We supply film crews with equipment for spherical video, and they want to shoot it from the air without the aircraft in the picture. We need a multirotor drone that carries two 360-degree camera rigs, about 50 a year.

1. It carries ten of our action cameras in two rigs of five, 0.44 kg of cameras a rig. Each body is 59 x 41 x 21 mm, 30 mm deep over the lens.
2. Together the rigs see the full sphere. In flight, as little of the aircraft as possible shows.
3. Buttons, card and sockets of every camera stay within reach while it is mounted.
4. The rigs stay level while the aircraft leans up to 15 degrees in any direction.
5. It stands no taller than 400 mm from top lens to bottom lens, and in flight fits a 1.05 m square in plan, propellers included.
6. Flying mass is 4.25 kg.
7. It flies for 15 minutes on a charge, drawing about 600 W, from 22.2 V lithium-polymer batteries, which our chargers take. Crews change batteries in the field without tools.
8. One failed or unplugged battery must not bring it down.
9. Full thrust is at least 1.8 times its weight, for gusts.
10. It lands on rough grass with 100 mm of air under the lowest lens, and stands a 3 g touchdown, also on one end of its landing gear.
11. One camera sends a live picture to the ground.
12. It works outdoors in dry weather, with dew and wet grass on the landing gear.

The maker is a small drone builder with its own assembly and electronics bench. It has the usual suppliers for moulding, casting, machining, sheet work, composites, printing, extrusions, circuit boards and catalogue parts.

The designer's answer:

**Keeping the aircraft out of a full sphere**

Two rigs side by side under the aircraft lose the sky to it. One rig above and one below lets the upper look over the airframe and the lower look under it, so the airframe must be a thin layer between them. With the landing gear up, that layer runs from 45 mm below deck level (the aerials) to 55 mm above it (the batteries).

Each rig could have its own stabiliser, but that takes four motors of 108 g. One mast through an open frame carries both rigs on two motors, saves 216 g, and keeps the rigs in line with each other. The frame is therefore a ring: two milled side rails, two cross tubes and two deck plates round an opening.

Height is 2 x (96 mm half mast + 5 mm flange + 90 mm cage + 9 mm lens) = 400 mm.

**Four rotors and what they lift**

The mass tally is frame, arms and pods 0.62, drives 0.63, batteries 1.12, electronics 0.43, legs 0.37, gimbal 0.24, and mast with cameras 1.39: 4.80 kg, or 47 N. Each of four rotors lifts 12 N in hover.

Six rotors with 13-inch propellers, 330 mm across, would just fit the 1.05 m square, but two more drives add 2 x 156 g before their arms. Four stand on a 500 mm square. They have 14-inch propellers, 356 mm across, which need less power, and sweep 856 mm.

The motor gives 60 / (2π x 460) = 0.021 N m/A, so the controller's 25 A limit gives 0.5 N m. With a 13-inch propeller I estimate 8,000 rpm and 25 N there. At the same torque a 14-inch one gives 25 x 13 / 14 = 23.2 N at about 6,600 rpm, still to be tested. Four give 93 N, 2.0 times the weight.

**Arms that carry 23 N and their own wiring**

An arm is 10 mm square aluminium tube with a 1 mm wall. Full thrust acts 206 mm outside the rail: 23.2 x 206 / 98 mm³ = 49 MPa, against a yield of about 276. The 8 mm bore takes the power pair and signal lead in silicone sleeving. Carbon tube for arms, cross tubes, legs and skids would save about 70 g of their 172 g; aluminium takes the clamps and drilled pegs without inserts.

Each arm lies on a 2 mm floor of the rail's own metal under a milled clamp. Four M2.5 screws at 0.3 N m press it down with 4 x 600 N = 2.4 kN. The clamp's ears stand 0.6 mm clear of the rail, so the force goes into the tube.

At the tip, a nylon pod holds motor and controller. An aluminium ring under its 4 mm floor spreads the motor screws' 2.4 kN over 590 mm², about 4 MPa, and wave washers follow the nylon's creep. They lie flat far below the screws' full pull, so the preload left after creep in a warm pod has to be tested.

**Legs that leave the picture and lock without power**

Fixed legs would always hang in the lower rig's view. These swing 85 degrees sideways, until the skids lie near the propellers' level and about 58 mm outside their discs. Span is then 931 mm. Down, the 302 mm legs leave 130 mm under the lowest lens.

A servo straight on the leg fails on landing: half of 3 g is 71 N, 78 mm out from the pivot, or 5.5 N m against the servo's 0.6 N m peak. So a 10.5 mm crank and a 30.7 mm link drive a 14 mm rocker. With the leg down the crank lies 6 degrees past centre and the link rests on a dowel, so load only seats it harder. A ball plunger keeps it there. Raising a leg takes at most about 0.08 N m at the servo, plus about 0.1 N m to leave the notch, against 0.3 N m rated.

The link's 475 N goes into a bush on each side of the crank, and the servo gives only torque.

If a landing falls on the front ends of both skids, each 8 mm tube sees 71 x 100 / 34.4 mm³ = about 205 MPa. The printed T-joint sees about 32 MPa at its socket, against some 48 for the nylon.

**A balanced mast on two direct-drive motors**

Gears would add backlash to the picture, so each axis has a gimbal motor of 0.2 N m rated and 0.3 peak. Two heads of about 0.6 kg at 150 mm make 0.027 kg m², so peak torque gives 11 rad/s². That suffices only if the mast is balanced: the heads slide on slots, and two rollers trim the rest.

The mast is 6 mm aluminium plate. Its two 10 mm rails put a head's sway near 38 Hz by hand calculation. Phenolic laminate, with about a tenth of the modulus, would bring that down to a third.

The pitch stops stand 46 mm from the axis. A 30 N push on a head, 185 mm from the axis, then loads the idler bearing with about 120 N, against its static rating of 225 N. Four rubber dampers part the gimbal from the frame.

**Either battery flies it**

If each battery fed its own side, one loose plug would flip the aircraft. Wiring the two straight together is no better: a full one on a flat one, 4.2 V over some 45 milliohms, drives over 90 A. So each feeds a common bus through an ideal diode on its side's power board, and a heavy crossfeed pair joins the boards.

With 13-inch propellers hover would take 4 x 7 A x 22.2 V = 622 W plus about 18 W for electronics, 640 W. At equal efficiency the 14-inch ones take 622 x 13 / 14 + 18 = 596 W. On one battery that is 27 A, and 28.4 A at 21 V when it is nearly flat, against the connector's 30 A continuous and 60 A peak. Cables and parachute add to that: 30 A at 21 V leaves 612 W for the rotors against 578, which they reach at 4.80 x (612 / 578)^(2/3) = 5.0 kg.

**Fifty sets a year**

Moulds don't pay for 200 pods a year. Pods, cages, T-joints and small holders are printed in nylon powder, which allows the cages' hollow cores if the powder has a way out. Most fittings are milled or turned from 6061 and anodised, with slot corners relieved for square tube ends. Deck plates, trays and box panels are routed from phenolic laminate, which insulates the wiring; the rails carry the loads of arms, gimbal and legs. Tubes are sawn.

Motors, propellers, controllers, servos, bearings, dampers, radios and batteries are bought. Two propellers have left-hand threads, so all four tighten in flight.

**Leads across moving joints**

Power pairs drop from the boards into channels in the rails and on into the arms. Leads to the mast stand in free arches at each gimbal axis. The electronics boxes have notches in their lower edges, so they lift off over the leads. The video transmitter is screwed to the right retract bracket, which is its heat sink.

**Building and servicing it**

Rails and cross tubes go on the bottom plate, then the finished arms, clamps and top plate. The retracts are screwed underneath. The gimbal is built round the bare mast and lowered onto its dampers. Boards, leads, shelves and boxes follow, then the camera heads, balancing, batteries and, last, propellers.

Batteries sit on hook-and-loop pads. Each camera slides under a lip and is held by a retainer with two screws; openings leave its buttons, card and sockets free.

**Check against the brief**

1. Ten cameras, two rigs of five: met, at 0.44 kg a rig.
2. Full sphere: to be tested. Propellers, arms and raised legs lie between the rigs, but parts near a lens's edge of view may need masking.
3. Access to cameras: every button, card and socket has its opening, but the settings button sits behind an 8 mm hole, so reach is to be tested by hand, and the hole widened if a fingertip can't press it.
4. Level to 15 degrees: met in range, 20 degrees on both axes; steadiness to be tested.
5. Height: 400 mm nominal with the mast upright, with nothing to spare for scatter in the printed cages. That has to be measured, and the mast shortened by as much before release. Plan: met, 931 mm.
6. Mass: missed, 4.80 kg before cables and parachute against 4.25. Carbon tube would win back only 70 g, and the excess is already nearly half of the batteries' 1.12 kg, so I have to ask the buyer: may it fly heavier?
7. Power: missed. By calculation the 14-inch propellers take 596 W at 4.80 kg, to be tested, but cables and parachute bring it above 600, so I have to ask the buyer about power too. Time: 178 Wh / 596 W = 17.9 minutes to empty in still hover, before cables and parachute, so 15 minutes leaves little reserve; to be worked out again with their mass, and tested. Battery change: met, as plugs and hook-and-loop pads part by hand. Battery type: met, 6S lithium-polymer of 22.2 V.
8. One battery lost: to be tested, with the controller's 50 A limit set. By calculation the other one carries the hover, but once it is nearly flat it passes its connector's continuous rating if cables and parachute bring the aircraft above 5.0 kg, so the aircraft has to land soon.
9. Thrust: 93 N, 2.0 times weight by calculation. That keeps 1.8 up to 93 / 1.8 = 52 N, or 5.3 kg with cables and parachute; to be tested.
10. Ground clearance: met, 130 mm. 3 g touchdown: to be tested. Skid and T-joint have the least margin, and the legs have no spring. The T-joint's 32 MPa leaves out the dowel hole in its most stressed side, which I still have to work out.
11. Live picture: converter and transmitter are fitted, fed by one of the lower cameras; reception on the ground is to be tested.
12. Dew and wet grass: to be tested. The leg pivots have stainless pins in bronze bushes, but the crank's bushes are steel-backed and the servo isn't sealed; if they suffer, bronze-backed bushes and a sealed servo must replace them. The electronics aren't sealed either, so it stays out of rain.

Cost is not worked out. A lost motor, or a short on the common bus, still brings a four-rotor aircraft down. So it needs a parachute with its own battery and trigger, which also stops the rotors; its place out of the picture, lowest opening height and mass have to be worked out.

That need is missed: the model below doesn't have the parachute yet. I hold back its release for that, and for the buyer's answer on mass and power.

design.py (build123d, millimetres) builds the pieces and their assembly, and ends with product, the parts list, where each made piece names the folder of its shop programs. Its other words: bodies: what moves as one, the first standing still; joins: how the copies of a body hold; joints: a tree, each at 0 in the pose drawn; stops: copies that meet at the end of a range; loops: pins that close a linkage; cables: drawn only; order: each copy with the way it comes from, and how far; show: about six seconds of the product at work; yearly: how many are made in a year; spec: the ratings, loads, sizes and flows of such a product; drives: what moves each axis; tools: tool points with their payload; balances: it walks, flies, swims or balances. Part 1 of 3:

FILE: design.py
"""A quadcopter that carries two five-camera heads on a stabilised mast."""

import functools
import itertools
import math

from build123d import *


BASE = (Align.CENTER, Align.CENTER, Align.MIN)
HANG = (Align.CENTER, Align.CENTER, Align.MAX)
CUT = Mode.SUBTRACT

# Deck coordinates: the origin is the mast's pivot, level with the top of the arms; -y is the front.
deck_height = 199.7
clear = {2: 2.4, 2.5: 2.9, 3: 3.4, 4: 4.5}  # ISO 273 clearance holes
pilot_d = 1.7  # for 2.2 thread-forming screws
countersink_d = 6.8  # ISO 10642 M3
lead_in = 0.3
dowel_press = 0.02

# Frame
motor_square = 500
motor_radius = motor_square / math.sqrt(2)
tube, tube_wall = 10, 1
glue_gap = 0.1
node = 80  # the point on an arm's axis that its clamp is measured from
arm_length, arm_gap = 165, 68  # the gap is from the arm's end to the motor's axis
arm_root = motor_radius - arm_gap - arm_length - node * math.sqrt(2)  # from the node
arm_peg_d, arm_peg_at, root_peg_at = 3, 12, 14  # from the arm's tip and from its root
cross_length, cross_y = 138, 74
liner_wall = 0.3  # sleeving keeps the leads off a tube's bore and sawn ends
plate = 1.5
deck_bottom = -tube - plate
rail_in, rail_out = 74, 90
gusset_root, gusset_tip, gusset_half = -2, 34, 10.5
clamp_from, clamp_thickness, clamp_along, clamp_across, clamp_thread = 7.5, 3.6, (13, 30), 7.7, 8
clamp_gap, arm_play = 0.6, 0.2  # under the clamp's ears and beside the arm; both take up the tube's 0.15 of scatter
rail_floor, floor_from, floor_gap = 2, 3, 0.5  # the rail's own metal lies under each arm and damper, and the bottom plate ends short of it
cross_lip, cross_grip = 2.5, 52
rib_y, rib_width, rib_end = 10, 8, 160
channel_x, channel_width, channel_depth, channel_end, channel_bend = 82, 10, 8, 14.5, 11
wing_half, wing_from, wing_end, keel_half, keel_end = 34, 121, 58, 21, 173
window_from, window_to = 33, 49.5  # where the leads rise from the rail
damper_x, damper_y, damper_d, damper_height = 66.5, 29, 10, 10
damper_seat, damper_lap = 12, 7  # the seat's width, and how far it reaches under the rail
clip_x, clip_size, clip_bore = 25, (10, 6, 8), 3.8  # clips behind the front cross tube hold the lead between the boards

# Electronics boxes, trays and packs
box_x, box_width, box_length, box_height, panel = 93, 38, 118, 38, 1
bulkhead_depth, bulkhead_screws = 8, (2, 13)
board_width, board_length, board_thickness, board_lift = 32, 99, 1.6, 4
board_notch = (-6.8, 35.5)  # the inner corners are cut away from here for the leads
stack_x, end_screw = 12, (12.8, 46.8)  # a screw at each end of the board takes the push and pull of its plugs
shelf_length, shelf_thickness, shelf_lift, shelf_leg_d, module_tape = 57, 1.6, 14, 7, 2
board_z = plate + board_lift
board_top = board_z + board_thickness
shelf_z = board_top + shelf_lift
module_z = shelf_z + shelf_thickness + module_tape
port_z, notch_y, lead_notch, pack_notch = 29, 44, (9, 9), (17, 10.5)  # the leads pass under the walls, so that a box lifts off them
tray_x, tray_width, tray_length, tray_thickness = 137, 46, 100, 2.5
post_x, post_y, post_d, post_height = 17.5, 28, 6, 10
pack_x, pack_size, pack_cap = 139.5, (51, 128, 39), 4
strip_x, hook_size, loop_size = 138.5, (42, 96, 0.8), (42, 96, 1.2)  # the halves of the fastener under a pack
tray_z = plate + post_height
pack_z = tray_z + tray_thickness + hook_size[2] + loop_size[2]
xt60, xt60_pitch, xt60_grip = (16, 16, 8.2), 7.2, 10  # AMASS XT60
socket_y = xt60[1] / 2 - wing_end  # its mouth is at the deck's edge
grip_groove, grip_y = (3, 0.8), 3  # across the socket's top
holder_size, holder_screw = (28, 12, 9.7), 11.2

# Sockets of the power board, about its middle; those of the drives stand at both ends
xt30, xt30_pitch, xt30_hole, xt30_base, xt30_nose, xt30_mated = (5.2, 10.2), 5, 1.8, 4, 6, 17  # AMASS XT30
pack_land = (11, 4)
drive_socket, pulse_socket = (5.6, 41.2), (-2, 45)
module_socket, bus_socket, feed_socket = (-12.5, 24.7), (-12.5, -24.7), (-2, -36.6)
servo_socket = (12, -28)  # on the underside, over a window in the deck
power_pitch = 4.6  # of a pair of leads in a channel
diode_x, diode_pad_size = -12.1, (8, 12, 6)  # the ideal diode's transistors, and the soft pad, squeezed by the board, that takes their heat down to the rail

# Crossfeed: a 12 AWG pair from each power board, down through the deck to an XT60 behind the rear cross tube
crossfeed_d, crossfeed_pitch = 3.4, 3.6
crossfeed_land, crossfeed_land_pitch = (10.8, 18), 5  # about the board's middle, with plus on the outside
crossfeed_window_y, crossfeed_window_length, crossfeed_window_widths = 35, 18, {1: 11, -1: 9}  # right and left, beside the rail; either half of the XT60 passes through
crossfeed_lane, crossfeed_drop, crossfeed_turn = 94.5, 32, 44  # the x of the pair beside the rail, and the y of its bends down and inward
crossfeed_rises = {1: (84.5, 42), -1: (80.5, 33)}  # plus and minus: the y at which it starts up again, and the x at which it is level
crossfeed_clip_x, crossfeed_clip_size, crossfeed_tape = 80, (10, 8, 12), (8, 16, 1)

# Motor pod, about the motor's axis at the arm's middle height; rows are x, half width, bottom, top, corner radius
pod_rows = [(-98, 10.5, -10, 7, 4), (-88, 11, -11, 7, 4.5), (-78, 12.5, -17, 7, 5), (-68, 14, -21, 7.5, 6), (-58, 14, -21.5, 7.5, 6),
            (-48, 14, -21.5, 7, 6), (-38, 14, -21.5, 3, 6), (-28, 14, -21, 0, 6), (-18, 13, -17, -2, 5), (-8, 12, -11, -3, 3.5)]
pod_wall, pod_split, pod_gap, socket_play = 1.8, -23, 0.6, 0.4
neck_from, neck_to, neck_bottom = -52, -40, -11.5  # the solid neck that carries the motor
seat_d, seat_top, seat_bottom, seat_floor = 40, -2, -11, 4
collar_height, collar_window = 3, 13  # round the motor's base
pod_rib = (20, 24, 5.5)  # along the seam, at the arm's clamp
lamp_d, lens_d, lens_height = 34, 38, 4
motor_plate_d, motor_plate_bore, motor_plate_thickness, wave_washer = 33, 17, 1.5, (3.2, 7, 0.5)  # DIN 137 M3
pod_screws = [(x, side * y) for x, y in ((-91, 7.8), (-65, 9)) for side in (1, -1)]
esc_size, esc_x, esc_z = (33, 19, 6), -44, -18.5
esc_fins, esc_fin_pitch, esc_window = (25, 1, 4), 3, (27, 14)  # five fins stand out of the pod's belly
outlet_x, outlet_size = -22, (10, 15)  # the air leaves downward, between the controller and the lens

# Rotor drive
motor_d, motor_height, motor_bolts = 41.8, 22, 25  # 3512 outrunner: four M3 on a 25 circle
motor_base, motor_core, motor_stud = (36, 4.5), (35, 6, 12), 7  # diameter and height; diameter, foot and height
hub_d, hub_height = 26, 10
prop_d, prop_pitch = 356, 122  # 14 x 4.8 inch
blade_root = 9
blade_rows = [(16, 4.4), (25, 3.4), (34, 3), (37, 2.8), (36, 2.6), (33, 2.4), (30, 2.2), (27, 2), (24, 1.8), (21.5, 1.6), (19, 1.4), (16.5, 1.2), (14, 1)]  # chord and thickness at even steps
blade_steepest, blade_tip = 17, 10
prop_angles = (20, 89, 122, 3)  # rear right, rear left, front left, front right

# Retracts, as on the right-hand side
pivot_x, pivot_z, pivot_d = 160, -30, 6
leg_raised, leg_swing = 10, 85
leg_length, leg_d = 302, 12
skid_length, skid_d, cap_d, cap_length, cap_bore = 252, 8, 16, 22, 7.6
tee_d, tee_length, tee_bar_d, tee_bar_length, tee_play = 16, 28, 12, 44, 0.3
tee_stop, tee_pin, dowel_hole = 6, 18, 2.1  # bonded 2 mm dowels clock the leg
bracket_start, fork_start, bracket_bottom, cheek_in, cheek = 109, 113.5, -37, 7, 6
bracket_screws = (115.5, 156)
servo_x, servo_z, servo_size, servo_offset, servo_holes = 126, -22, (30, 10, 32), 9, 36
servo_lug, servo_lug_thickness = 6, 2  # below the case's top
spline_d, spline_teeth, spline_start, spline_length = 5, 25, 0.6, 3.3
crank_radius, crank_rim, crank_width, crank_lean, crank_floor = 10.5, 9, 11.8, 58, 1.8  # the arm leans away from the slot's direction
crank_bushes, crank_flange = ((8, 10, 5.5, 15), (6, 8, 7, 12)), 1  # bore, outside, length and flange, at the servo and opposite; ISO 3547
shaft_play, cross_pin_d = 0.03, 2
rocker_radius, rocker_angle, rocker_floor = 14, 135, -6.1
link_length, link_width, link_thickness, eye_d, clevis = 30.7, 4.5, 3, 7, 3.4
link_pin_d, link_bush_d, link_bush_bore = 3, 4.5, 3.07
over_centre = 6
detent_lead, detent_d, detent_depth = 3, 3, 0.5  # the notch lies so many degrees past the lock, and draws the link onto its stop
plunger_d, plunger_length, plunger_ball = 4, 9, 2.5
trunnion_boss, trunnion_neck, spigot_length, leg_pin_at = leg_d, 12, 22, 11
bush_d, bush_bore, bush_length, bush_flange_d, bush_flange = 8, 6.07, 5.8, 11, 0.9  # one in each cheek, with its flange toward the trunnion
bush_press = 0.03  # a bush's bore closes by about as much when it is pressed in

# Gimbal
gimbal_range = 20
mast_roll = -3
gimbal_d, gimbal_length, gimbal_bolts = 42, 24, 20  # four M3 on a 20 circle at each end
bar_in, bar_depth, bar_height, bar_length, bar_slot = 40, 8, 12, 121, 1
ring_cheek, motor_cheek_x, idler_cheek_x, disc_d = 5, -44, 52, 29
cradle_in, cradle_out, cradle_height, cradle_foot, cradle_gap = 61, 72, 7, 34, 22.5
cradle_web = cradle_out + motor_cheek_x - gimbal_length
bearing = (4, 9, 4)  # 684: bore, outside, width
bearing_seat = bearing[1] - 0.01  # N7, in the idler cradle, which floats on its dampers
bonded_seat, seat_float = bearing[1] + 0.03, 0.5  # in the front bar, where the ring is bonded at the depth that the motor gives
pitch_stop_d, pitch_stop_length, pitch_stop_radius, pitch_stop_angle = 4, 16, 46, gimbal_range + 6  # two padded dowels meet the idler cradle's horns at 21 degrees
bumper_d, bumper_length, stop_ear, stop_ear_root, horn_reach, horn_tip = 8, 10, 9, 20, 49, 3
pitch_stop_seat = pitch_stop_d - dowel_press
roll_bearing_y, pitch_bearing_x = 42, 64.5
axle_flange, axle_d, axle_pilot, pitch_axle_d = 4, 12, 8, 6
rotor_bore, stator_recess, pilot_play = 6, 14, 0.02  # the roll motor is centred by its hollow shaft and by the recess in its base
bar_float = 0.3  # the front bar follows its bearing so far each way before it is screwed tight
shoulder_d, vent_d, cheek_thread, journal_thread = 7.8, 8, 8, 6

# Mast and heads
mast_width, mast_half, mast_thickness, mast_rail = 62, 96, 6, 10
mast_web, upper_rung, lower_rung = 16, 85, -74
rung_screw_x, rung_screw_z, rung_slot = 20, 90.5, 16
sensor_size, sensor_z, sensor_screw_x = (26, 22, 8), 16, 9.5
tongue_width, tongue_end = 17, -42
lug_z, lug_height, lug_reach, lug_depth = 40.5, 8, 45, 16
head_offset, head_bolts, flange_depth, flange_thickness, head_leg = 5, (24, 29), 42, 5, 6
head_slide = (3, 2.5)  # a head slides so far either way, across on its rung and fore and aft on its bracket
head_set = (-1.9, -0.5)  # where the heads balance mast and ring about both axes
head_z = mast_half + flange_thickness
trim_x, trim_ear, trim_back, trim_y, trim_z, trim_screw_z = (-31, 39), 5, 4, -21, -85, -77.3
trim_guard = -97  # the right ear reaches down beside the head's flange
roller_d, roller_length = 15, 9
camera_size, lens_at, barrel_d, barrel_length = (59, 41, 21), (16, 6.5), 22, 9  # GoPro HERO4
display_at, display_size = (-17, 7), (15, 16)
shutter_x, shutter_d, port_size = -17, 11, (24, 10)  # the shutter is on top, the card slot and sockets beside the lens
pocket_play, pad_room, cage_wall, plug_room = 0.3, 1.4, 1.6, 26
lip_width, lip_reach, slide_in = 30, 1.6, 2  # a camera goes in so far off its place, and slides under the lip
pocket = (camera_size[0] + pocket_play + slide_in, camera_size[1] + 2 * pocket_play, camera_size[2] + pad_room)
pocket_x = (slide_in - pocket_play) / 2
core_half = pocket[1] / 2 + cage_wall
cage_face = core_half + pocket[2]
lying_level, polar_level = 45.5, 90
lying_shifts, upright_levels = {1: (11, 9), -1: (8, -3)}, {1: (57, 52), -1: (50, 50)}  # upper head 1, lower head -1; front camera, rear camera
upright_shift, polar_shift, head_yaw = {1: 8, -1: 0}, {1: 12, -1: -9}, {1: -45, -1: -60}
retainer_from, retainer_to, retainer_thickness, retainer_screw = 24, 38.5, 3, (35, 16.5)
cage_foot = 46

# Antenna
antenna_x, antenna_y, antenna_d, antenna_height, antenna_offset = -227, -22, 56, 8, 10
antenna_post_d, antenna_post_height, antenna_plate = 12, 11, 3
antenna_pin_d, antenna_pin_length, antenna_pin_hole = 2, 16, 2.05
antenna_pins = [(4, 0), (-3.5, 2)]  # two dowels through the post set the compass's heading, and take the disc one way round only
antenna_pin_seat = antenna_pin_d - dowel_press
antenna_screws = [(-166, -16.5), (-166, 16.5)]

# Radio and video aerials, which hang under the right wing
aerial_places, aerial_turn = [(131, 52), (154, 52)], 20
aerial_d, aerial_length = 9, 42
sma_d, sma_pitch, sma_stud, sma_nut, sma_reach = 6.35, 0.706, 9, 1.6, 8.5  # SMA, 1/4-36 UNS

# Video transmitter, in the open air behind the right retract, whose bracket is its heat sink
transmitter_at, transmitter_size, transmitter_fin, transmitter_bolts, thermal_pad = (138, -24.5), (32, 24, 7), 3, 20, 0.5  # four M2 on a 20 square


# ---------------------------------------------------------------- geometry

def polar(radius, angle):
    return radius * math.cos(math.radians(angle)), radius * math.sin(math.radians(angle))


def on_arm(along, across=0):
    """A point beside the rear right arm: along it from the node, and across it toward +x."""
    return node + (along + across) / math.sqrt(2), node + (along - across) / math.sqrt(2)


def both_sides(points):
    return [(x, side * y) for x, y in points for side in (1, -1)]


def both_ends(points):
    return [(side * x, side * y) for side in (1, -1) for x, y in points]


def bolt_circle(d):
    return [polar(d / 2, angle) for angle in (45, 135, 225, 315)]


def upright(y=0):
    """The sketch plane with x to the right and z up at that y; it extrudes toward -y."""
    return Plane.XZ.offset(-y)


def rocker_pin(leg_angle):
    dx, dz = polar(rocker_radius, leg_angle + rocker_angle)
    return pivot_x + dx, pivot_z + dz


def crank_angle(leg_angle):
    """The crank's angle that holds the leg at that angle; the crank swings below the line to the rocker."""
    x, z = rocker_pin(leg_angle)
    span = math.hypot(x - servo_x, z - servo_z)
    opening = math.acos(min((crank_radius ** 2 + span ** 2 - link_length ** 2) / (2 * crank_radius * span), 1))
    return math.degrees(math.atan2(z - servo_z, x - servo_x) - opening)


def crank_pin(angle):
    dx, dz = polar(crank_radius, angle)
    return servo_x + dx, servo_z + dz


crank_raised = crank_angle(leg_raised)
rocker_down = rocker_pin(leg_raised - leg_swing)
crank_locked = math.degrees(math.atan2(rocker_down[1] - servo_z, rocker_down[0] - servo_x)) + over_centre
stop_d, stop_x = 3, 143  # the dowel that the link rests on past centre
stop_seat, leg_pin_seat = stop_d - dowel_press, pivot_d - dowel_press
link_slope = (rocker_down[1] - crank_pin(crank_locked)[1]) / (rocker_down[0] - crank_pin(crank_locked)[0])
link_pin_seat, shaft_bore, cross_pin_z = link_pin_d - dowel_press, crank_bushes[1][0], (clevis + crank_width) / 4
detent_at = polar(crank_rim + detent_d / 2 - detent_depth, 180 - crank_locked - detent_lead - crank_lean)
servo_screws = [(servo_offset + side * servo_holes / 2, 0) for side in (1, -1)]
stop_z = round(rocker_down[1] - link_slope * (rocker_down[0] - stop_x) + (link_width + stop_d) / 2 + 0.04, 1)

corner_screws = both_sides([(68, cross_y - 12)])
clamp_screws = both_sides([(along, clamp_across) for along in clamp_along])
clamp_threads = both_sides([on_arm(*screw) for screw in clamp_screws])
stack_screws = both_sides([(box_x - stack_x, rib_y), (box_x + stack_x, rib_y)])
end_screws = both_sides([(box_x + end_screw[0], end_screw[1])])
retract_screws = both_sides([(x, rib_y) for x in bracket_screws])
keel_screws = [(channel_x, 0)] + both_sides([(97, rib_y)])
post_places = both_sides([(tray_x - post_x, post_y), (tray_x + post_x, post_y)])
socket_screws = [(side * tray_x + dx, socket_y) for side in (1, -1) for dx in (-holder_screw, holder_screw)]
bulkhead_y = box_length / 2 - panel - bulkhead_depth / 2
box_screws = both_sides([(box_x + dx, bulkhead_y) for dx in bulkhead_screws])
damper_places = both_sides([(damper_x, damper_y)])
transmitter_screws = both_sides([(side * transmitter_bolts / 2, transmitter_bolts / 2) for side in (1, -1)])
cheek_screws = (motor_cheek_x + ring_cheek / 2, idler_cheek_x + ring_cheek / 2)
gusset_shoulder = [on_arm(gusset_root, -gusset_half), (cross_grip, cross_y + tube / 2 + cross_lip)]
gusset_outline = [(rail_out, rail_out - gusset_half * math.sqrt(2)), on_arm(gusset_tip, gusset_half), on_arm(gusset_tip, -gusset_half)] + gusset_shoulder
gusset_inside = [(cross_grip, cross_y - tube / 2 - cross_lip), (60, cross_y - 10), (rail_in, cross_y - 24)]


def rounded_outline(points, radius):
    with BuildSketch(mode=Mode.PRIVATE) as outline:
        Polygon(*points, align=None)
        fillet(outline.vertices(), radius)
    return outline.sketch


def mirrored(points):
    """An outline that is symmetric about the x axis, from its half above it."""
    return points + [(x, -y) for x, y in reversed(points)]


def quartered(points):
    """An outline that is symmetric about both axes, from its quarter between +x and +y."""
    return mirrored(points + [(-x, y) for x, y in reversed(points)])


def holes(points, d):
    """Round holes in the sketch that is being drawn."""
    with Locations(*points):
        return Circle(d / 2, mode=Mode.PRIVATE)


def rims(piece, d):
    """The round edges of that diameter, from the lowest to the highest."""
    return piece.edges().filter_by(GeomType.CIRCLE).filter_by(lambda edge: abs(2 * edge.radius - d) < 0.001).sort_by(Axis.Z)


def turned(profile):
    """A round piece from its (diameter, z) profile."""
    with BuildPart() as piece:
        with BuildSketch(Plane.XZ):
            Polygon(*[(d / 2, z) for d, z in profile], align=None)
        revolve(axis=Axis.Z)
    return piece.part


# ---------------------------------------------------------------- frame

def deck_ring(side_points, seat=()):
    """The outline that both deck plates share, with the opening for the gimbal."""
    outside = side_points + [(cross_grip - 12, cross_y + tube / 2)]
    inside = list(seat) + gusset_inside[::-1] + [(cross_grip - 12, cross_y - tube / 2)]
    return rounded_outline(quartered(outside), 3) - rounded_outline(quartered(inside), 3)


def plate_corner(along):
    """Where a deck plate ends, square to an arm and so far from the node."""
    return [on_arm(along, (rail_out - node) * math.sqrt(2) - along), on_arm(along, -gusset_half)] + gusset_shoulder


def round_damper_seat(start, end, gap=0):
    """Three sides of a damper's seat: from x = start to x = end, and back."""
    near, far = damper_y - damper_seat / 2 - gap, damper_y + damper_seat / 2 + gap
    return [(start, far), (end, far), (end, near), (start, near)]


def make_top_plate():
    """Ends short of the arm clamps; its wings carry the packs' sockets in front and the aerials behind."""
    box_edge, box_end, corner = box_x + box_width / 2, box_length / 2 + 2, plate_corner(clamp_from - 0.5)
    with BuildPart() as top:
        with BuildSketch():
            add(deck_ring([(rib_end, wing_end), (wing_from, wing_end), (wing_from, wing_half), (box_edge, wing_half), (box_edge, box_end), (rail_out, box_end)] + corner))
            add(holes(both_ends(corner_screws + retract_screws + post_places), clear[3]), mode=CUT)
            add(holes(both_ends(stack_screws + box_screws), clear[2.5]), mode=CUT)
            add(holes(socket_screws + both_ends(end_screws), clear[2]), mode=CUT)
            add(holes(aerial_places, sma_d + 0.15), mode=CUT)
            with Locations(*both_ends(both_sides([(channel_x, (window_from + window_to) / 2)]))):
                RectangleRounded(channel_width, window_to - window_from, 2, mode=CUT)
            with Locations(*both_ends([(box_x + servo_socket[0], servo_socket[1])])):
                RectangleRounded(8, 13, 2, mode=CUT)  # the servo's plug
            with Locations(*both_ends([(box_x + 6, 0)])):
                SlotOverall(14, 8, mode=CUT)  # cooling air
            with Locations(*both_ends([(box_x + diode_x, 0)])):
                RectangleRounded(diode_pad_size[0] + 1, diode_pad_size[1] + 1, 2, mode=CUT)
            for side, width in crossfeed_window_widths.items():
                with Locations((side * (rail_out + width / 2), crossfeed_window_y)):
                    RectangleRounded(width, crossfeed_window_length, 2, mode=CUT)
        extrude(amount=plate)
    return top.part


def make_bottom_plate():
    notch = round_damper_seat(rail_in, rail_in + damper_lap + floor_gap, floor_gap)[::-1]
    with BuildPart() as bottom:
        with BuildSketch():
            add(deck_ring([(keel_end, keel_half), (rail_out + 8, keel_half), (rail_out, keel_half + 8)] + plate_corner(floor_from - floor_gap), notch))
            add(holes(both_ends(corner_screws + retract_screws + keel_screws + antenna_screws), clear[3]), mode=CUT)
            add(holes(both_ends(stack_screws), clear[2.5]), mode=CUT)
        extrude(amount=plate)
    return bottom.part


def rail_channels():
    """The cable ways from the arms to the electronics box."""
    with BuildSketch(mode=Mode.PRIVATE) as ways:
        with BuildLine():
            FilletPolyline(on_arm(arm_root + 4), (channel_x, channel_x), (channel_x, cross_y - 2 * channel_bend), radius=channel_bend)
        trace(line_width=channel_width)
        with Locations((channel_x, (channel_end + cross_y - 10) / 2)):
            RectangleRounded(channel_width, cross_y - 10 - channel_end, 3)
        mirror(about=Plane.XZ)
    return ways.sketch


def tube_slots(places, width, length):
    """Each begins at its place, where the corners are relieved for the tube's end."""
    relief, inset = 2.8, 1.8
    with BuildSketch(mode=Mode.PRIVATE) as slots:
        with Locations(*places):
            Rectangle(length, width, align=(Align.MIN, Align.CENTER))
            with Locations((inset, width / 2 - inset), (inset, inset - width / 2), (length - inset, width / 2 - inset), (length - inset, inset - width / 2)):
                Circle(relief)
    return slots.sketch


def arm_slots():
    x, y = on_arm(arm_root)
    return tube_slots([Location((x, side * y), side * 45) for side in (1, -1)], tube + arm_play, 35)


def rail_outline():
    near, far = rib_y - rib_width / 2, rib_y + rib_width / 2
    half = [(rail_out, near), (rib_end, near), (rib_end, far), (rail_out, far)] + gusset_outline + gusset_inside + round_damper_seat(rail_in, damper_x - damper_seat / 2)
    with BuildSketch(mode=Mode.PRIVATE) as outline:
        add(rounded_outline(mirrored(half), 3))
        add(tube_slots([Location((cross_length / 2, side * cross_y), 180) for side in (1, -1)], tube + glue_gap, 35), mode=CUT)
    return outline.sketch


def damper_rooms():
    with BuildSketch(mode=Mode.PRIVATE) as rooms:
        with Locations((rail_in, damper_y), (rail_in, -damper_y)):
            RectangleRounded(damper_seat + 6, damper_seat + 14, 3, align=(Align.MAX, Align.CENTER))
    return rooms.sketch


def rail_underside():
    """Where the bottom plate lies: all but the floors under the arms and the dampers. It runs out past the rail's edges."""
    outer, inner, start, rib = on_arm(floor_from, 22), on_arm(floor_from, -22), cross_grip - 6, rib_y + rib_width + 2
    return rounded_outline(mirrored([(rib_end + 6, rib), (outer[0], rib), outer, inner, (start, inner[1])] + round_damper_seat(start, rail_in + damper_lap)), 5.5)


def make_side_rail():
    """Seats two arms and two dampers on milled floors, holds the ends of both cross tubes, and carries a retract on its ribs."""
    with BuildPart() as rail:
        with BuildSketch():
            add(rail_outline())
            add(holes(corner_screws + keel_screws, 3), mode=CUT)
            add(holes(stack_screws, clear[2.5]), mode=CUT)
            add(holes(retract_screws + damper_places, clear[3]), mode=CUT)
        extrude(amount=-tube - rail_floor)
        extrude(arm_slots(), amount=tube, dir=(0, 0, -1), mode=CUT)
        extrude(damper_rooms(), amount=damper_height, dir=(0, 0, -1), mode=CUT)
        extrude(rail_channels(), amount=channel_depth, dir=(0, 0, -1), mode=CUT)
        with BuildSketch(Plane.XY.offset(-tube)):
            add(rail_underside())
        extrude(amount=-rail_floor, mode=CUT)
        with Locations(*clamp_threads):
            Cylinder(1.25, clamp_thread, align=HANG, mode=CUT)
    return rail.part


def square_tube(length):
    with BuildPart() as stock:
        with BuildSketch(Plane.YZ):
            RectangleRounded(tube, tube, 1)
            Rectangle(tube - 2 * tube_wall, tube - 2 * tube_wall, mode=CUT)
        extrude(amount=length)
    return stock.part


def make_arm():
    with BuildPart() as arm:
        add(square_tube(arm_length))
        with Locations((arm_length - arm_peg_at, 0, 0)):
            Cylinder(arm_peg_d / 2, tube, align=HANG, mode=CUT)
        with Locations((root_peg_at, 0, 0)):
            Cylinder(arm_peg_d / 2, tube, align=BASE, mode=CUT)
    return arm.part


def make_arm_clamp():
    """Presses an arm onto its slot's floor with 2.4 kN (0.3 N m a screw), and pegs it; x is measured from the node, and the saddle lies at z = 0."""
    length = gusset_tip - clamp_from
    with BuildPart() as clamp:
        with BuildSketch(Plane.XY.offset(clamp_gap)):
            with Locations((clamp_from + length / 2, 0)):
                RectangleRounded(length, 2 * gusset_half, 3)
            add(holes(clamp_screws, clear[2.5]), mode=CUT)
        extrude(amount=clamp_thickness - clamp_gap)
        with Locations((clamp_from + length / 2, 0)):
            Box(length, tube - 1, clamp_gap, align=BASE)
        with Locations((arm_root + root_peg_at, 0)):
            Cylinder(arm_peg_d / 2 - 0.05, tube_wall - 0.1, align=HANG)
        chamfer(clamp.edges().group_by(Axis.Z)[0], lead_in)
    return clamp.part


def make_cross_tube():
    return square_tube(cross_length)


# ---------------------------------------------------------------- motor pods

def pod_loft(rows, wall=0):
    with BuildPart() as shape:
        for x, half, bottom, top, corner in rows:
            with BuildSketch(Plane.YZ.offset(x)):
                with Locations((0, (bottom + top) / 2)):
                    RectangleRounded(2 * (half - wall), top - bottom - 2 * wall, corner - wall)
        loft()
    return shape.part


def pod_seam(gap):
    """The line between pod and cover, seen from the side: under the arm, then down under the neck."""
    return [(neck_from, gap - tube / 2 - 0.2), (neck_to, neck_bottom + gap), (pod_split + gap, neck_bottom + gap)]


@functools.cache
def pod_shell():
    """The whole pod before it is split: skin, motor seat, room for the speed controller and screw bosses."""
    with BuildPart() as room:
        add(pod_loft(pod_rows[:-1], pod_wall))
        with Locations((-arm_gap, 0, 0)):
            Box(arm_gap + pod_split - 2, 40, 60, align=(Align.MIN, Align.CENTER, Align.CENTER), mode=Mode.INTERSECT)
        with BuildSketch():
            with Locations(*[(x - 5, y + math.copysign(5, y)) for x, y in pod_screws[2:]]):
                RectangleRounded(17.2, 17.2, 3.6)
        extrude(amount=30, both=True, mode=CUT)
        with BuildSketch(upright()):
            Polygon(*pod_seam(pod_gap / 2), (pod_split, 20), (neck_from, 20), align=None)
        extrude(amount=30, both=True, mode=CUT)
    with BuildPart() as shell:
        add(pod_loft(pod_rows))
        with Locations((0, 0, seat_top - 0.01)):
            Cylinder(motor_d / 2 + 1, 20, align=BASE, mode=CUT)
        with Locations((0, 0, seat_bottom + 0.01)):
            Cylinder(lens_d / 2 + 0.5, 20, align=HANG, mode=CUT)
        with Locations((0, 0, seat_bottom)):
            Cylinder(seat_d / 2, seat_top - seat_bottom, align=BASE)
        with BuildSketch(Plane.YZ.offset(pod_rows[0][0] + 1)):
            with Locations((0, -tube / 2)):
                RectangleRounded(*pod_rib[1:], 1.5)
        extrude(amount=pod_rib[0])
        add(room.part, mode=CUT)
        with BuildSketch(Plane.XY.offset(neck_bottom + pod_gap / 2)):
            with Locations((outlet_x, 0)):
                RectangleRounded(*outlet_size, 2)  # air outlet, through cover and pod
        extrude(amount=-20, mode=CUT)
        with Locations((-arm_gap, 0, 0)):
            Box(40, tube + socket_play, tube, align=(Align.MAX, Align.CENTER, Align.CENTER), mode=CUT)
    return shell.part


def belly(gap=0):
    """The part of space that the cover takes."""
    with BuildPart() as block:
        with BuildSketch(upright()):
            seam, back = pod_seam(gap), pod_rows[0][0] - 10
            Polygon((back, seam[0][1]), (back, -40), (seam[-1][0], -40), *seam[::-1], align=None)
        extrude(amount=30, both=True)
    return block.part


def make_pod():
    with BuildPart() as pod:
        add(pod_shell())
        add(belly(pod_gap), mode=CUT)
        with BuildSketch(Plane.XY.offset(seat_top)):
            Circle(seat_d / 2)
            Circle((motor_base[0] + socket_play) / 2, mode=CUT)
            with PolarLocations(seat_d / 2, 4):
                Rectangle(10, collar_window, mode=CUT)
        extrude(amount=collar_height)
        with Locations((0, 0, seat_top - seat_floor)):
            Cylinder(lamp_d / 2, 10, align=HANG, mode=CUT)
        with Locations(*bolt_circle(motor_bolts)):
            Cylinder(clear[3] / 2, 30, mode=CUT)
        with Locations(*[(x, y, 3.5) for x, y in pod_screws]):
            Cylinder(pilot_d / 2, 12, align=HANG, mode=CUT)
        with BuildSketch(Plane.XY.offset(neck_bottom)):
            with Locations((-30, 0)):
                RectangleRounded(18, 9, 2)  # motor leads
        extrude(amount=20, mode=CUT)
        with Locations(Plane.YZ.offset(-lamp_d / 2 + 2) * Pos(0, -8.3)):
            Cylinder(1.5, 10, align=HANG, mode=CUT)  # lamp lead
    return pod.part


def make_motor_plate():
    """The motor's screws draw it up under the pod's floor, however thick that is; it spreads their 2.4 kN to about 4 MPa, and wave washers follow the nylon's creep."""
    with BuildPart() as ring:
        with BuildSketch():
            Circle(motor_plate_d / 2)
            Circle(motor_plate_bore / 2, mode=CUT)
            add(holes(bolt_circle(motor_bolts), clear[3]), mode=CUT)
        extrude(amount=motor_plate_thickness)
    return ring.part


def make_pod_cover():
    """Draws the arm up into the pod, and carries the speed controller, whose fins stand through it in the propeller's wash."""
    with BuildPart() as cover:
        add(pod_shell())
        add(belly(), mode=Mode.INTERSECT)
        with BuildSketch(Plane.XY.offset(-tube / 2)):
            with Locations(((pod_rows[0][0] - arm_gap) / 2, 0)):
                Rectangle(-pod_rows[0][0] - arm_gap - 2, tube - 1)  # saddle
        extrude(amount=-1)
        with Locations((-arm_gap - arm_peg_at, 0, -tube / 2)):
            Cylinder(arm_peg_d / 2 - 0.15, tube_wall, align=BASE)
        with BuildSketch(Plane.XY.offset(esc_z)):
            with Locations((esc_x, 0)):
                Rectangle(esc_size[0] - 1, esc_size[1] - 1)  # controller's seat
        extrude(amount=-1.6)
        with BuildSketch(Plane.XY.offset(esc_z)):
            with Locations((esc_x, 0)):
                RectangleRounded(*esc_window, 1)
        extrude(amount=-10, mode=CUT)
        with Locations(*pod_screws):
            Cylinder(1.25, 60, mode=CUT)
        with Locations(*[(x, y, -7.7) for x, y in pod_screws]):
            Cylinder(2.3, 20, align=HANG, mode=CUT)
        with BuildSketch(Plane.YZ.offset(-arm_gap + 1)):
            with Locations((0, -13)):
                RectangleRounded(9, 7, 2)  # air inlet
        extrude(amount=-30, mode=CUT)
    return cover.part


def make_lamp_lens():
    spigot, wall = lamp_d - 0.3, 1.2
    with BuildPart() as lens:
        Cylinder(lens_d / 2, lens_height, align=HANG)
        fillet(lens.edges().sort_by(Axis.Z)[0], 2.5)
        Cylinder(spigot / 2, 2, align=BASE)
        with Locations((0, 0, wall - lens_height)):
            Cylinder(spigot / 2 - wall, 10, align=BASE, mode=CUT)
        with Locations((-spigot / 2, 0, 0.5)):
            Box(5, 4, 3, align=BASE, mode=CUT)  # lamp lead
        with Locations(*bolt_circle(motor_bolts)):
            Cylinder(1.5, 20, mode=CUT)  # a key reaches the motor's screws, which stay captive
    return lens.part


# ---------------------------------------------------------------- retracts, legs and skids

def bracket_fork():
    """The room between the cheeks, in plan; it runs out past their ends."""
    with BuildSketch(mode=Mode.PRIVATE) as fork:
        with Locations((fork_start, 0)):
            RectangleRounded(keel_end - fork_start + 6.5, 2 * cheek_in, 3.5, align=(Align.MIN, Align.CENTER))
    return fork.sketch


def make_retract_bracket():
    """A fork whose top face lies at z = 0, with x measured as on the deck; its cheeks carry both the leg and the crank."""
    half, low = cheek_in + cheek, bracket_bottom - deck_bottom
    servo, pivot = (servo_x, servo_z - deck_bottom), (pivot_x, pivot_z - deck_bottom)
    with BuildPart() as bracket:
        with BuildSketch(upright(half)):
            add(rounded_outline([(bracket_start, 0), (bracket_start, low), (pivot_x + 6, low), (keel_end, low + 12), (keel_end, 0)], 2))
            add(holes([pivot], bush_d), mode=CUT)
        extrude(amount=2 * half)
        extrude(bracket_fork(), amount=low, mode=CUT)
        with BuildSketch(upright(-half)):
            add(holes([servo], crank_bushes[0][1]))
            add(holes([(servo_x + x, servo[1]) for x, _ in servo_screws], 2))
        extrude(amount=-cheek - 1, mode=CUT)
        with BuildSketch(upright(half)):
            add(holes([servo], crank_bushes[1][1]))
            add(holes([(stop_x, stop_z - deck_bottom)], stop_seat))
            add(holes([(transmitter_at[0] + x, transmitter_at[1] + z - deck_bottom) for x, z in transmitter_screws], 2))
        extrude(amount=cheek + 1, mode=CUT)
        with Locations(Plane.YZ.offset(bracket_start) * Pos(0, servo[1])):
            Cylinder(plunger_d / 2, fork_start - bracket_start + 1, align=BASE, mode=CUT)
        with Locations(*retract_screws):
            Cylinder(1.5, 6, align=HANG, mode=CUT)
        chamfer(rims(bracket, stop_seat).sort_by(Axis.Y)[-1], lead_in)
    return bracket.part


def clevis_slot(floor):
    """The link's slot in the crank or the rocker, seen along x."""
    with BuildSketch(Plane.YZ.offset(floor), mode=Mode.PRIVATE) as slot:
        RectangleRounded(40, clevis, 1.5)
    return slot.sketch


def trunnion_blank(extra=0):
    """The trunnion's outline across the pivot, with its neck so much longer."""
    pin = polar(rocker_radius, rocker_angle)
    flank = math.degrees(math.acos((trunnion_boss - eye_d) / 2 / rocker_radius))
    roots, tips = [[polar(d / 2, rocker_angle + side * flank) for side in (-1, 1)] for d in (trunnion_boss, eye_d)]
    with BuildSketch(mode=Mode.PRIVATE) as blank:
        Circle(trunnion_boss / 2)
        Rectangle(trunnion_neck + extra, leg_d, align=(Align.MIN, Align.CENTER))
        Polygon(roots[0], *[(pin[0] + x, pin[1] + y) for x, y in tips], roots[1], align=None)
        add(holes([pin], eye_d))
        fillet(blank.vertices().sort_by_distance((*roots[0], 0))[0], 3.5)
    return blank.sketch


def make_trunnion():
    """The leg lies along x, and the pivot along z; its pin is pressed in and turns in the cheeks, and the rocker straddles the link."""
    with BuildPart() as trunnion:
        extrude(trunnion_blank(), amount=leg_d / 2, both=True)
        extrude(clevis_slot(rocker_floor), amount=-rocker_radius, mode=CUT)
        with Locations(Plane.YZ.offset(trunnion_neck)):
            Cylinder((leg_d - 2 * tube_wall - glue_gap) / 2, spigot_length, align=BASE)
        chamfer(trunnion.edges().group_by(Axis.X)[-1], 0.4)
        Cylinder(leg_pin_seat / 2, 20, mode=CUT)
        with Locations(polar(rocker_radius, rocker_angle)):
            Cylinder(link_pin_seat / 2, 20, mode=CUT)
        chamfer(rims(trunnion, leg_pin_seat)[-1:] + rims(trunnion, link_pin_seat)[-1:], lead_in)
        with Locations((trunnion_neck + leg_pin_at, 0)):
            Cylinder(dowel_hole / 2, 20, mode=CUT)
    return trunnion.part


def spline_points(play=0):
    """The servo's 25-tooth, 5 mm output spline."""
    return [polar((spline_d + play) / 2 - 0.25 * (k % 2), k * 180 / spline_teeth) for k in range(2 * spline_teeth)]


def crank_blank():
    with BuildSketch(mode=Mode.PRIVATE) as blank:
        Circle(crank_rim)
        with Locations(Rot(0, 0, -crank_lean)):
            Rectangle(crank_radius, eye_d, align=(Align.MIN, Align.CENTER))
        add(holes([polar(crank_radius, -crank_lean)], eye_d))
        fillet([v for v in blank.vertices() if abs(math.hypot(v.X, v.Y) - crank_rim) < 0.01 and v.Y < -1], 3.2)
    return blank.sketch


def make_crank():
    """Straddles the link, in a slot that opens toward +x; the plunger's ball runs on its rim."""
    with BuildPart() as crank:
        with BuildSketch():
            add(crank_blank())
            Circle(shaft_bore / 2, mode=CUT)
            add(holes([polar(crank_radius, -crank_lean)], link_pin_seat), mode=CUT)
            add(holes([detent_at], detent_d), mode=CUT)
        extrude(amount=crank_width / 2, both=True)
        chamfer(rims(crank, shaft_bore)[-1:] + rims(crank, link_pin_seat)[-1:], lead_in)
        extrude(clevis_slot(crank_floor), amount=crank_radius, mode=CUT)
        with Locations(Plane.YZ * Pos(0, cross_pin_z)):
            Cylinder(cross_pin_d / 2, 2 * crank_rim + 2, mode=CUT)
    return crank.part


shaft_end, socket_depth, socket_drill = cheek_in + cheek - spline_start - 0.2, spline_length + 0.4, 5.5
thick, thin = [bore - shaft_play for bore, *_ in crank_bushes]
crank_shaft_profile = [(0, -cheek_in - cheek), (thin - 1, -cheek_in - cheek), (thin, 0.5 - cheek_in - cheek), (thin, crank_width / 2), (thick, crank_width / 2), (thick, shaft_end),
                       (spline_d - 0.5, shaft_end), (spline_d - 0.5, shaft_end - socket_drill), (0, shaft_end - socket_drill)]


def make_crank_shaft():
    """Runs in a bush in each cheek, so that the servo's spline in its end gives only torque."""
    with BuildPart() as shaft:
        add(turned(crank_shaft_profile))
        with BuildSketch(Plane.XY.offset(shaft_end)):
            Polygon(*spline_points(0.04), align=None)
        extrude(amount=-socket_depth, mode=CUT)
        with Locations(Plane.YZ * Pos(0, cross_pin_z)):
            Cylinder((cross_pin_d - dowel_press) / 2, 20, mode=CUT)
    return shaft.part


def make_link():
    with BuildPart() as link:
        with BuildSketch() as outline:
            Rectangle(link_length, link_width, align=(Align.MIN, Align.CENTER))
            add(holes([(0, 0), (link_length, 0)], eye_d))
            fillet([v for v in outline.vertices() if abs(abs(v.Y) - link_width / 2) < 0.01], 3.5)
            add(holes([(0, 0), (link_length, 0)], link_bush_d), mode=CUT)
        extrude(amount=link_thickness)
        chamfer(rims(link, link_bush_d)[-2:], lead_in)
    return link.part


link_bush_profile = [(link_bush_bore, 0), (link_bush_d - 0.4, 0), (link_bush_d + bush_press, 0.3), (link_bush_d + bush_press, link_thickness), (link_bush_bore, link_thickness)]
leg_bush_profile = [(bush_bore, -bush_length), (bush_d - 0.5, -bush_length), (bush_d + bush_press, 0.5 - bush_length), (bush_d + bush_press, 0),
                    (bush_flange_d, 0), (bush_flange_d, bush_flange), (bush_bore, bush_flange)]


def make_link_bush():
    return turned(link_bush_profile)


def make_leg_bush():
    return turned(leg_bush_profile)


leg_tube_length = leg_length - trunnion_neck - tee_stop
leg_tube_pins = (leg_pin_at, leg_length - trunnion_neck - tee_pin)


def make_leg_tube():
    with BuildPart() as leg:
        with BuildSketch(Plane.YZ):
            Circle(leg_d / 2)
            Circle(leg_d / 2 - tube_wall, mode=CUT)
        extrude(amount=leg_tube_length)
        with Locations(*[(x, 0) for x in leg_tube_pins]):
            Cylinder(dowel_hole / 2, 20, mode=CUT)
    return leg.part


def make_skid():
    with BuildPart() as skid:
        Cylinder(skid_d / 2, skid_length)
        Cylinder(skid_d / 2 - tube_wall, skid_length, mode=CUT)
    return skid.part


def make_tee():
    """The skid runs along z, and the leg comes from -x."""
    with BuildPart() as tee:
        with BuildSketch(Plane.XZ):
            Polygon((0, -tee_bar_length / 2), (tee_bar_d / 2 - 0.5, -tee_bar_length / 2), (tee_bar_d / 2 + 0.5, -tee_d / 2 - 1), (tee_bar_d / 2 + 0.5, tee_d / 2 + 1),
                    (tee_bar_d / 2 - 0.5, tee_bar_length / 2), (0, tee_bar_length / 2), align=None)
        revolve(axis=Axis.Z)
        with BuildSketch() as socket:
            Polygon((1, 0), (1, tee_bar_d / 2), (-tee_stop, tee_d / 2), (3 - tee_length, tee_d / 2), (2.5 - tee_length, tee_d / 2 + 0.8), (-tee_length, tee_d / 2 + 0.8), (-tee_length, 0), align=None)
        revolve(axis=Axis.X)
        with BuildSketch():
            bore = (leg_d + tee_play) / 2
            Polygon((-tee_stop, 0), (-tee_stop, bore), (0.6 - tee_length, bore), (-tee_length, bore + 0.6), (-tee_length, 0), align=None)
        revolve(axis=Axis.X, mode=CUT)
        Cylinder((skid_d + tee_play) / 2, tee_bar_length, mode=CUT)
        with Locations((-tee_pin, 0)):
            Cylinder(dowel_hole / 2, 20, mode=CUT)
    return tee.part


def make_skid_cap():
    """The skid's end lies at z = 0."""
    with BuildPart() as cap:
        with BuildSketch(Plane.XZ):
            with BuildLine():
                tip = cap_d / 2 - 4
                ThreePointArc((0, tip), (cap_d / 2 * math.sqrt(0.5), -4 + cap_d / 2 * math.sqrt(0.5)), (cap_d / 2, -4))
                TangentArc((cap_d / 2, -4), (skid_d / 2 + 1, tip - cap_length), tangent=(0, -1))
                Polyline((skid_d / 2 + 1, tip - cap_length), (cap_bore / 2, tip - cap_length), (cap_bore / 2, 0), (0, 0), (0, tip))
            make_face()
        revolve(axis=Axis.Z)
    return cap.part


# ---------------------------------------------------------------- gimbal

def bar_slots(play):
    with BuildSketch(mode=Mode.PRIVATE) as slots:
        with Locations(*[(x, 0) for x in cheek_screws]):
            RectangleRounded(ring_cheek + 2 * play, bar_height + 8, 2)
    return slots.sketch


front_bar_fit, rear_bar_fit = (bar_float, 2.5 + 2 * bar_float, 5.5), (0.05, clear[2.5], 5)  # play of a cheek in its slot, screw hole, counterbore


def ring_bar(disc, play, hole, counterbore):
    """A bar of the gimbal ring: its inner face at z = 0, slotted for the two cheeks."""
    with BuildPart() as bar:
        with BuildSketch() as outline:
            RectangleRounded(bar_length, bar_height, 1.5)
            if disc:
                Circle(disc_d / 2)
                fillet([v for v in outline.vertices() if abs(v.X) < disc_d and abs(abs(v.Y) - bar_height / 2) < 0.01], 4)
            add(holes([(x, 0) for x in cheek_screws], hole), mode=CUT)
        extrude(amount=bar_depth)
        extrude(bar_slots(play), amount=bar_slot, mode=CUT)
        with Locations(*[(x, 0, bar_depth) for x in cheek_screws]):
            Cylinder(counterbore / 2, 3, align=HANG, mode=CUT)
    return bar.part

def make_front_bar():
    with BuildPart() as bar:
        add(ring_bar(False, *front_bar_fit))
        Cylinder(shoulder_d / 2, 20, mode=CUT)
        with Locations((0, 0, roll_bearing_y - bar_in - seat_float)):
            Cylinder(bonded_seat / 2, 20, align=BASE, mode=CUT)  # seat of a 684 bearing
        chamfer(rims(bar, bonded_seat)[-1], lead_in)
    return bar.part


def make_rear_bar():
    with BuildPart() as bar:
        add(ring_bar(True, *rear_bar_fit))
        with Locations(*bolt_circle(gimbal_bolts)):
            Cylinder(clear[3] / 2, 20, mode=CUT)
        Cylinder(stator_recess / 2, 20, mode=CUT)  # takes the spacer's spigot
        chamfer(rims(bar, stator_recess)[0], lead_in)
    return bar.part


cheek_half = bar_in + bar_slot
pitch_stops = [polar(pitch_stop_radius, angle) for angle in (-pitch_stop_angle, 180 + pitch_stop_angle)]


def ring_cheek_blank(lobes, blend):
    """A cheek's bar, with those lobes blended into it."""
    with BuildPart() as side:
        with BuildSketch() as outline:
            add(lobes)
            Rectangle(2 * cheek_half, bar_height)
            fillet([v for v in outline.vertices() if abs(v.X) < bar_in and abs(abs(v.Y) - bar_height / 2) < 0.01], blend)
        extrude(amount=ring_cheek)
        for end in (1, -1):
            with Locations(Plane((end * cheek_half, 0, ring_cheek / 2), z_dir=(end, 0, 0))):
                Cylinder(1.25, cheek_thread, align=HANG, mode=CUT)
    return side.part


def stop_ears():
    with BuildSketch(mode=Mode.PRIVATE) as ears:
        for x, y in pitch_stops:
            SlotCenterPoint(((x + math.copysign(stop_ear_root, x)) / 2, y / 2), (x, y), stop_ear)
    return ears.sketch


def make_motor_cheek():
    with BuildSketch() as disc:
        Circle(disc_d / 2)
    with BuildPart() as side:
        add(ring_cheek_blank(disc.sketch, 4))
        with Locations(*[(x, y, ring_cheek) for x, y in bolt_circle(gimbal_bolts)]):
            CounterSinkHole(clear[3] / 2, countersink_d / 2, counter_sink_angle=90)
        Cylinder(vent_d / 2, 20, mode=CUT)
    return side.part


def make_idler_cheek():
    """Its ears hold the pitch stops far from the axis: 30 N on a head puts about 120 N on a stop, and so on the idler bearing."""
    with BuildPart() as side:
        add(ring_cheek_blank(stop_ears(), 2.8))
        Cylinder(pitch_axle_d / 2, 20, mode=CUT)
        with Locations(*pitch_stops):
            Cylinder(pitch_stop_seat / 2, 20, mode=CUT)
        chamfer(rims(side, pitch_axle_d)[-1:] + rims(side, pitch_stop_seat)[-2:], lead_in)
    return side.part


def cradle_blank(disc):
    """A bridge over two dampers: its outer face at z = 0, the gimbal toward -z."""
    with BuildPart() as cradle:
        with BuildSketch() as outline:
            with Locations((0, cradle_height / 2)):
                Rectangle(2 * cradle_foot, cradle_height)
            Circle(disc / 2)
            fillet([v for v in outline.vertices() if abs(v.X) < disc and -0.01 < v.Y < cradle_height + 0.01], 3.2)
        extrude(amount=cradle_in - cradle_out)
        with Locations(*[Plane((side * damper_y, 0, damper_x - cradle_out), z_dir=(0, 1, 0)) for side in (1, -1)]):
            Cylinder(clear[3] / 2, 30, mode=CUT)
    return cradle.part


def cradle_room():
    with BuildSketch(mode=Mode.PRIVATE) as room:
        RectangleRounded(2 * cradle_gap, disc_d + 6, 6)
    return room.sketch


def make_motor_cradle():
    with BuildPart() as cradle:
        add(cradle_blank(disc_d))
        with BuildSketch(Plane.XY.offset(-cradle_web)):
            add(cradle_room())
        extrude(amount=cradle_in - cradle_out, mode=CUT)
        with Locations(*bolt_circle(gimbal_bolts)):
            CounterSinkHole(clear[3] / 2, countersink_d / 2, counter_sink_angle=90)
        Cylinder(vent_d / 2, 30, mode=CUT)
    return cradle.part


def make_idler_cradle():
    with BuildPart() as cradle:
        add(cradle_blank(18))
        with BuildSketch():
            Polygon((cradle_foot, 0), (horn_reach, 0), (horn_reach, horn_tip), (cradle_foot, cradle_height), align=None)  # horn
            mirror(about=Plane.YZ)
        extrude(amount=cradle_out - cradle_in, dir=(0, 0, -1))
        Cylinder(shoulder_d / 2, 30, mode=CUT)
        Cylinder(bearing_seat / 2, cradle_out - pitch_bearing_x, align=HANG, mode=CUT)  # seat of a 684 bearing
        chamfer(rims(cradle, bearing_seat)[-1], lead_in)
    return cradle.part


def journal(z):
    """An axle's end from z on: shoulder, seat of a 684 bearing, and the M2 hole for the screw that holds it."""
    end = z + bearing[2] - 0.1
    return [(5.4, z - 3), (5.4, z), (bearing[0], z), (bearing[0], end - 0.3), (bearing[0] - 0.6, end), (2, end), (2, end - journal_thread), (0, end - journal_thread)]


def spigot(bore, end, root):
    """A pilot for that bore, from its chamfered end to its root."""
    d = bore - pilot_play
    return [(d - 2 * lead_in, end), (d, end + math.copysign(lead_in, root - end)), (d, root)]


roll_shoulder = roll_bearing_y - mast_thickness / 2
pilot_step, pilot_end = 0.3 - mast_thickness, -mast_thickness - 4
roll_axle_profile = ([(0, pilot_end)] + spigot(rotor_bore, pilot_end, pilot_step) + spigot(axle_pilot, pilot_step, 0)
                     + [(disc_d - 1, 0), (disc_d - 1, axle_flange), (axle_d, axle_flange), (axle_d, roll_shoulder - 3)] + journal(roll_shoulder))
pitch_shoulder = pitch_bearing_x - idler_cheek_x - ring_cheek
pitch_axle_profile = [(0, -ring_cheek), (pitch_axle_d - 0.6, -ring_cheek), (pitch_axle_d + 0.025, 0.5 - ring_cheek), (pitch_axle_d + 0.025, 0),
                      (9, 0), (9, 3), (5.4, 3)] + journal(pitch_shoulder)[1:]
spacer_length = bar_in - mast_thickness / 2 - gimbal_length
motor_spacer_profile = ([(12, -2)] + spigot(stator_recess, -2, 0) + [(disc_d - 1, 0), (disc_d - 1, spacer_length)]
                        + spigot(stator_recess, spacer_length + 1.3, spacer_length)[::-1] + [(12, spacer_length + 1.3)])


def make_roll_axle():
    with BuildPart() as axle:
        add(turned(roll_axle_profile))
        with Locations(*bolt_circle(gimbal_bolts)):
            Cylinder(clear[3] / 2, 20, mode=CUT)
    return axle.part


def make_pitch_axle():
    return turned(pitch_axle_profile)


def make_motor_spacer():
    with BuildPart() as spacer:
        add(turned(motor_spacer_profile))
        with Locations(*bolt_circle(gimbal_bolts)):
            Cylinder(clear[3] / 2, 40, mode=CUT)
    return spacer.part


# ---------------------------------------------------------------- mast and heads

lug_screw_x, lug_pad_x = mast_rail / 2 - mast_width / 2, 6 - lug_reach
rung_screws = both_sides([(rung_screw_x, rung_screw_z), (-rung_screw_x, rung_screw_z)])
lug_screws = both_sides([(lug_screw_x, lug_z + lug_height / 2)])
sensor_screws = [(side * sensor_screw_x, sensor_z + sensor_size[2] / 2) for side in (1, -1)]
trim_screws = [(side * lug_screw_x, trim_screw_z) for side in (1, -1)]


def make_mast():
    inner, sensor_half, sensor_top = mast_width / 2 - mast_rail, sensor_size[0] / 2, sensor_z + sensor_size[2]
    upper = [(sensor_half, sensor_top), (sensor_half, mast_web), (inner, mast_web), (inner, upper_rung)]
    lower = [(tongue_width / 2, tongue_end), (tongue_width / 2, -mast_web), (inner, -mast_web), (inner, lower_rung)]
    with BuildPart() as mast:
        with BuildSketch():
            RectangleRounded(mast_width, 2 * mast_half, 1.5)
            for half in (upper, lower):
                add(rounded_outline(half + [(-x, y) for x, y in reversed(half)], 3), mode=CUT)
            with Locations(*rung_screws):
                SlotCenterToCenter(2 * head_slide[0], clear[3], mode=CUT)
            with Locations((0, rung_screw_z)):
                SlotOverall(rung_slot, clear[3], mode=CUT)
            add(holes(bolt_circle(gimbal_bolts), clear[3]), mode=CUT)
            add(holes(trim_screws, 3), mode=CUT)
            add(holes(lug_screws, clear[2]), mode=CUT)
            add(holes(sensor_screws, 2), mode=CUT)
            Circle(axle_pilot / 2, mode=CUT)
        extrude(amount=mast_thickness)
        chamfer(rims(mast, axle_pilot)[-1], lead_in)
    return mast.part


def make_stop_lug():
    """Straddles the mast's left rail; its pad meets the pitch motor just past the end of the roll."""
    inner = lug_screw_x + mast_rail / 2
    with BuildPart() as lug:
        with BuildSketch():
            with Locations(((inner - lug_reach) / 2, 0)):
                RectangleRounded(inner + lug_reach, lug_depth, 2)
            with Locations((-mast_width / 2, 0)):
                Rectangle(20, mast_thickness + 0.3, align=(Align.MIN, Align.CENTER), mode=CUT)
            with Locations((lug_pad_x, 0)):
                Circle(1.5, mode=CUT)  # a worn pad is pushed off through it
        extrude(amount=lug_height / 2, both=True)
        with Locations(upright() * Pos(lug_screw_x, 0)):
            Cylinder(1.2, 20, align=BASE, mode=CUT)
            Cylinder(pilot_d / 2, 20, align=HANG, mode=CUT)
    return lug.part


imu_size = (12, 16, 3)


def make_sensor_case():
    """Its back lies on the mast at y = 0."""
    width, depth, height = sensor_size
    with BuildPart() as case:
        Box(width, depth, height, align=(Align.CENTER, Align.MAX, Align.MIN))
        fillet(case.edges().filter_by(Axis.Z).group_by(Axis.Y)[0], 1)
        fillet(case.edges().filter_by(Axis.Y).group_by(Axis.Z)[-1], 1.5)
        with Locations((0, -depth / 2, 0)):
            Box(imu_size[0] + 1, imu_size[1] + 3, height - 1.5, align=BASE, mode=CUT)
        with Locations((-3, -depth / 2, 0)):
            Cylinder(1.5, 20, mode=CUT)  # the sensor's lead
        with Locations(*[upright(-depth + 5) * Pos(x, height / 2) for x, _ in sensor_screws]):
            Cylinder(clear[2] / 2, 60, mode=CUT)
            Cylinder(2.1, 10, align=BASE, mode=CUT)
    return case.part


head_screws = both_sides([(side * head_bolts[0] / 2, head_bolts[1] / 2) for side in (1, -1)])  # about a cage's middle


def make_head_bracket():
    """The mast's end bears on z = 0."""
    leg_height = mast_half - upper_rung
    with BuildPart() as bracket:
        with BuildSketch():
            RectangleRounded(mast_width, flange_depth, 3)
            with Locations(*[(head_offset + x, y) for x, y in head_screws]):
                SlotCenterToCenter(2 * head_slide[1], clear[3], rotation=90, mode=CUT)
        extrude(amount=flange_thickness)
        with Locations((0, mast_thickness / 2, 0)):
            Box(mast_width, head_leg, leg_height, align=(Align.CENTER, Align.MIN, Align.MAX))
        with Locations(*[upright() * Pos(side * rung_screw_x, rung_screw_z - mast_half) for side in (1, -1)]):
            Cylinder(1.5, 40, mode=CUT)
    return bracket.part


def make_trim_bracket():
    """Carries the fine balance rollers, which lock against each other, in front of the lower rung and clear of the head's screws; drawn in the mast's coordinates."""
    left, right = trim_x
    face, ear = -mast_thickness / 2, 4.5
    with BuildPart() as bracket:
        with Locations((left, face, lower_rung)):
            Box(right - left, trim_back, lower_rung - trim_z + 1.5, align=(Align.MIN, Align.MAX, Align.MAX))
        for x, top, bottom in ((left, trim_z + ear, trim_z - ear), (right - trim_ear, lower_rung, trim_guard)):
            with BuildSketch(Plane.YZ.offset(x)):
                add(rounded_outline([(face, top), (trim_y - 5, trim_z + ear), (trim_y - 5, bottom), (face, bottom)], 1.5))
                add(holes([(trim_y, trim_z)], 4.2), mode=CUT)
            extrude(amount=trim_ear)
        with Locations(*[upright() * Pos(*screw) for screw in trim_screws]):
            Cylinder(clear[3] / 2, 20, mode=CUT)
    return bracket.part


def make_trim_roller():
    return turned(roller_profile)


def camera_seats(pole):
    """The five cameras' front faces in a cage whose foot lies at z = 0: x toward the lens's end, z along the view."""
    (front_z, rear_z), (front_x, rear_x) = upright_levels[pole], lying_shifts[pole]
    return [Plane((cage_face, 0, pole * front_z), (0, 0, -1), (1, 0, 0)),
            Plane((rear_x, cage_face, pole * lying_level), (-1, 0, 0), (0, 1, 0)),
            Plane((-cage_face, upright_shift[pole], pole * rear_z), (0, 0, -1), (-1, 0, 0)),
            Plane((front_x, -cage_face, pole * lying_level), (1, 0, 0), (0, -1, 0)),
            Plane((0, polar_shift[pole], pole * polar_level), (0, -pole, 0), (0, 0, pole))]


def cage_inserts(pole):
    return [tuple(Vector(*screw).rotate(Axis.Z, -head_yaw[pole]))[:2] for screw in head_screws]


def camera_ways(finger):
    """Room for a plug in a camera's sockets, and for a finger on its shutter so far out from the camera."""
    length, width, depth = camera_size
    with BuildPart() as ways:
        with BuildSketch(Plane.YZ.offset(length / 2)):
            with Locations((0, -depth / 2)):
                RectangleRounded(port_size[0] + 2, port_size[1] + 2, 2.5)
        extrude(amount=plug_room)
        with BuildSketch(upright(width / 2)):
            with Locations((shutter_x, 0)):
                SlotCenterToCenter(depth, shutter_d + 3, rotation=90)
        extrude(amount=-finger)
    return ways.part


def cage(pole):
    """Five camera pockets round a hollow core, on a flared foot. A pad presses each camera's face against the lip at one end and the retainer at the other."""
    length, width, depth = pocket
    shoulder = lying_level - core_half
    seats = camera_seats(pole)
    front_x, rear_x = lying_shifts[pole]
    lip_from, lip_to = pocket_x - length / 2 - cage_wall, lip_reach - camera_size[0] / 2

    def foot(wall, start, end):
        with BuildPart() as flare:
            for z in (start, end):
                share = z / shoulder
                size = [cage_foot + share * (full - cage_foot) - 2 * wall for full in (camera_size[0] + cage_wall - abs(front_x - rear_x), 2 * cage_face - 2)]
                with BuildSketch(Plane.XY.offset(pole * z)):
                    with Locations((share * (front_x + rear_x) / 2, 0)):
                        RectangleRounded(*size, 12 - share * 6 - wall)
            loft()
        return flare.part

    scoops, windows = camera_ways(20), camera_ways(pocket_play + cage_wall + 0.1)
    with BuildPart() as head:
        add(foot(0, 0, shoulder + 0.5))
        add(foot(2.2, 2.5, shoulder - cage_wall), mode=CUT)
        with Locations(*seats):
            add(scoops, mode=CUT)
        with Locations(*[(x, y, pole * 4.5) for x, y in cage_inserts(pole)]):
            Cylinder(4, 7)
        with BuildSketch(*seats):
            with Locations((pocket_x, 0)):
                RectangleRounded(length + 2 * cage_wall, width + 2 * cage_wall, 3.5)
        extrude(amount=-depth - cage_wall)
        with BuildSketch(*seats):
            with Locations((retainer_to, 0)):
                RectangleRounded(retainer_to - retainer_from, width + 2 * cage_wall, 3.5, align=(Align.MAX, Align.CENTER))
        extrude(amount=-8)
        with BuildSketch(*seats):
            with Locations((pocket_x, 0)):
                RectangleRounded(length + 1, width + 1, 2.5)
        extrude(amount=-0.8, taper=35, mode=CUT)  # lead-in
        with BuildSketch(*seats):
            with Locations((lip_from, 0)):
                Rectangle(lip_to - lip_from, lip_width, align=(Align.MIN, Align.CENTER))
        extrude(amount=cage_wall, both=True)
        with BuildSketch(*seats):
            with Locations((pocket_x, 0)):
                RectangleRounded(length, width, 2)
        extrude(amount=-depth, mode=CUT)
        with BuildSketch(*seats):
            add(holes(both_sides([retainer_screw]), 3.5))
        extrude(amount=-6.5, mode=CUT)
        with Locations(*seats):
            add(windows, mode=CUT)
            with Locations(Plane.YZ.offset(lip_from) * Pos(0, -camera_size[2] / 2)):
                Cylinder(4, 2 * cage_wall + 0.2, mode=CUT)  # settings button
        with Locations((0, 0, pole * shoulder)):
            Box(width - 6, width - 6, 8, mode=CUT)
        Cylinder(7, 10, mode=CUT)  # lets the powder out
        with Locations(*cage_inserts(pole)):
            Cylinder(2, 18, mode=CUT)
    return head.part


def make_upper_cage():
    return cage(1)


def make_lower_cage():
    return cage(-1)
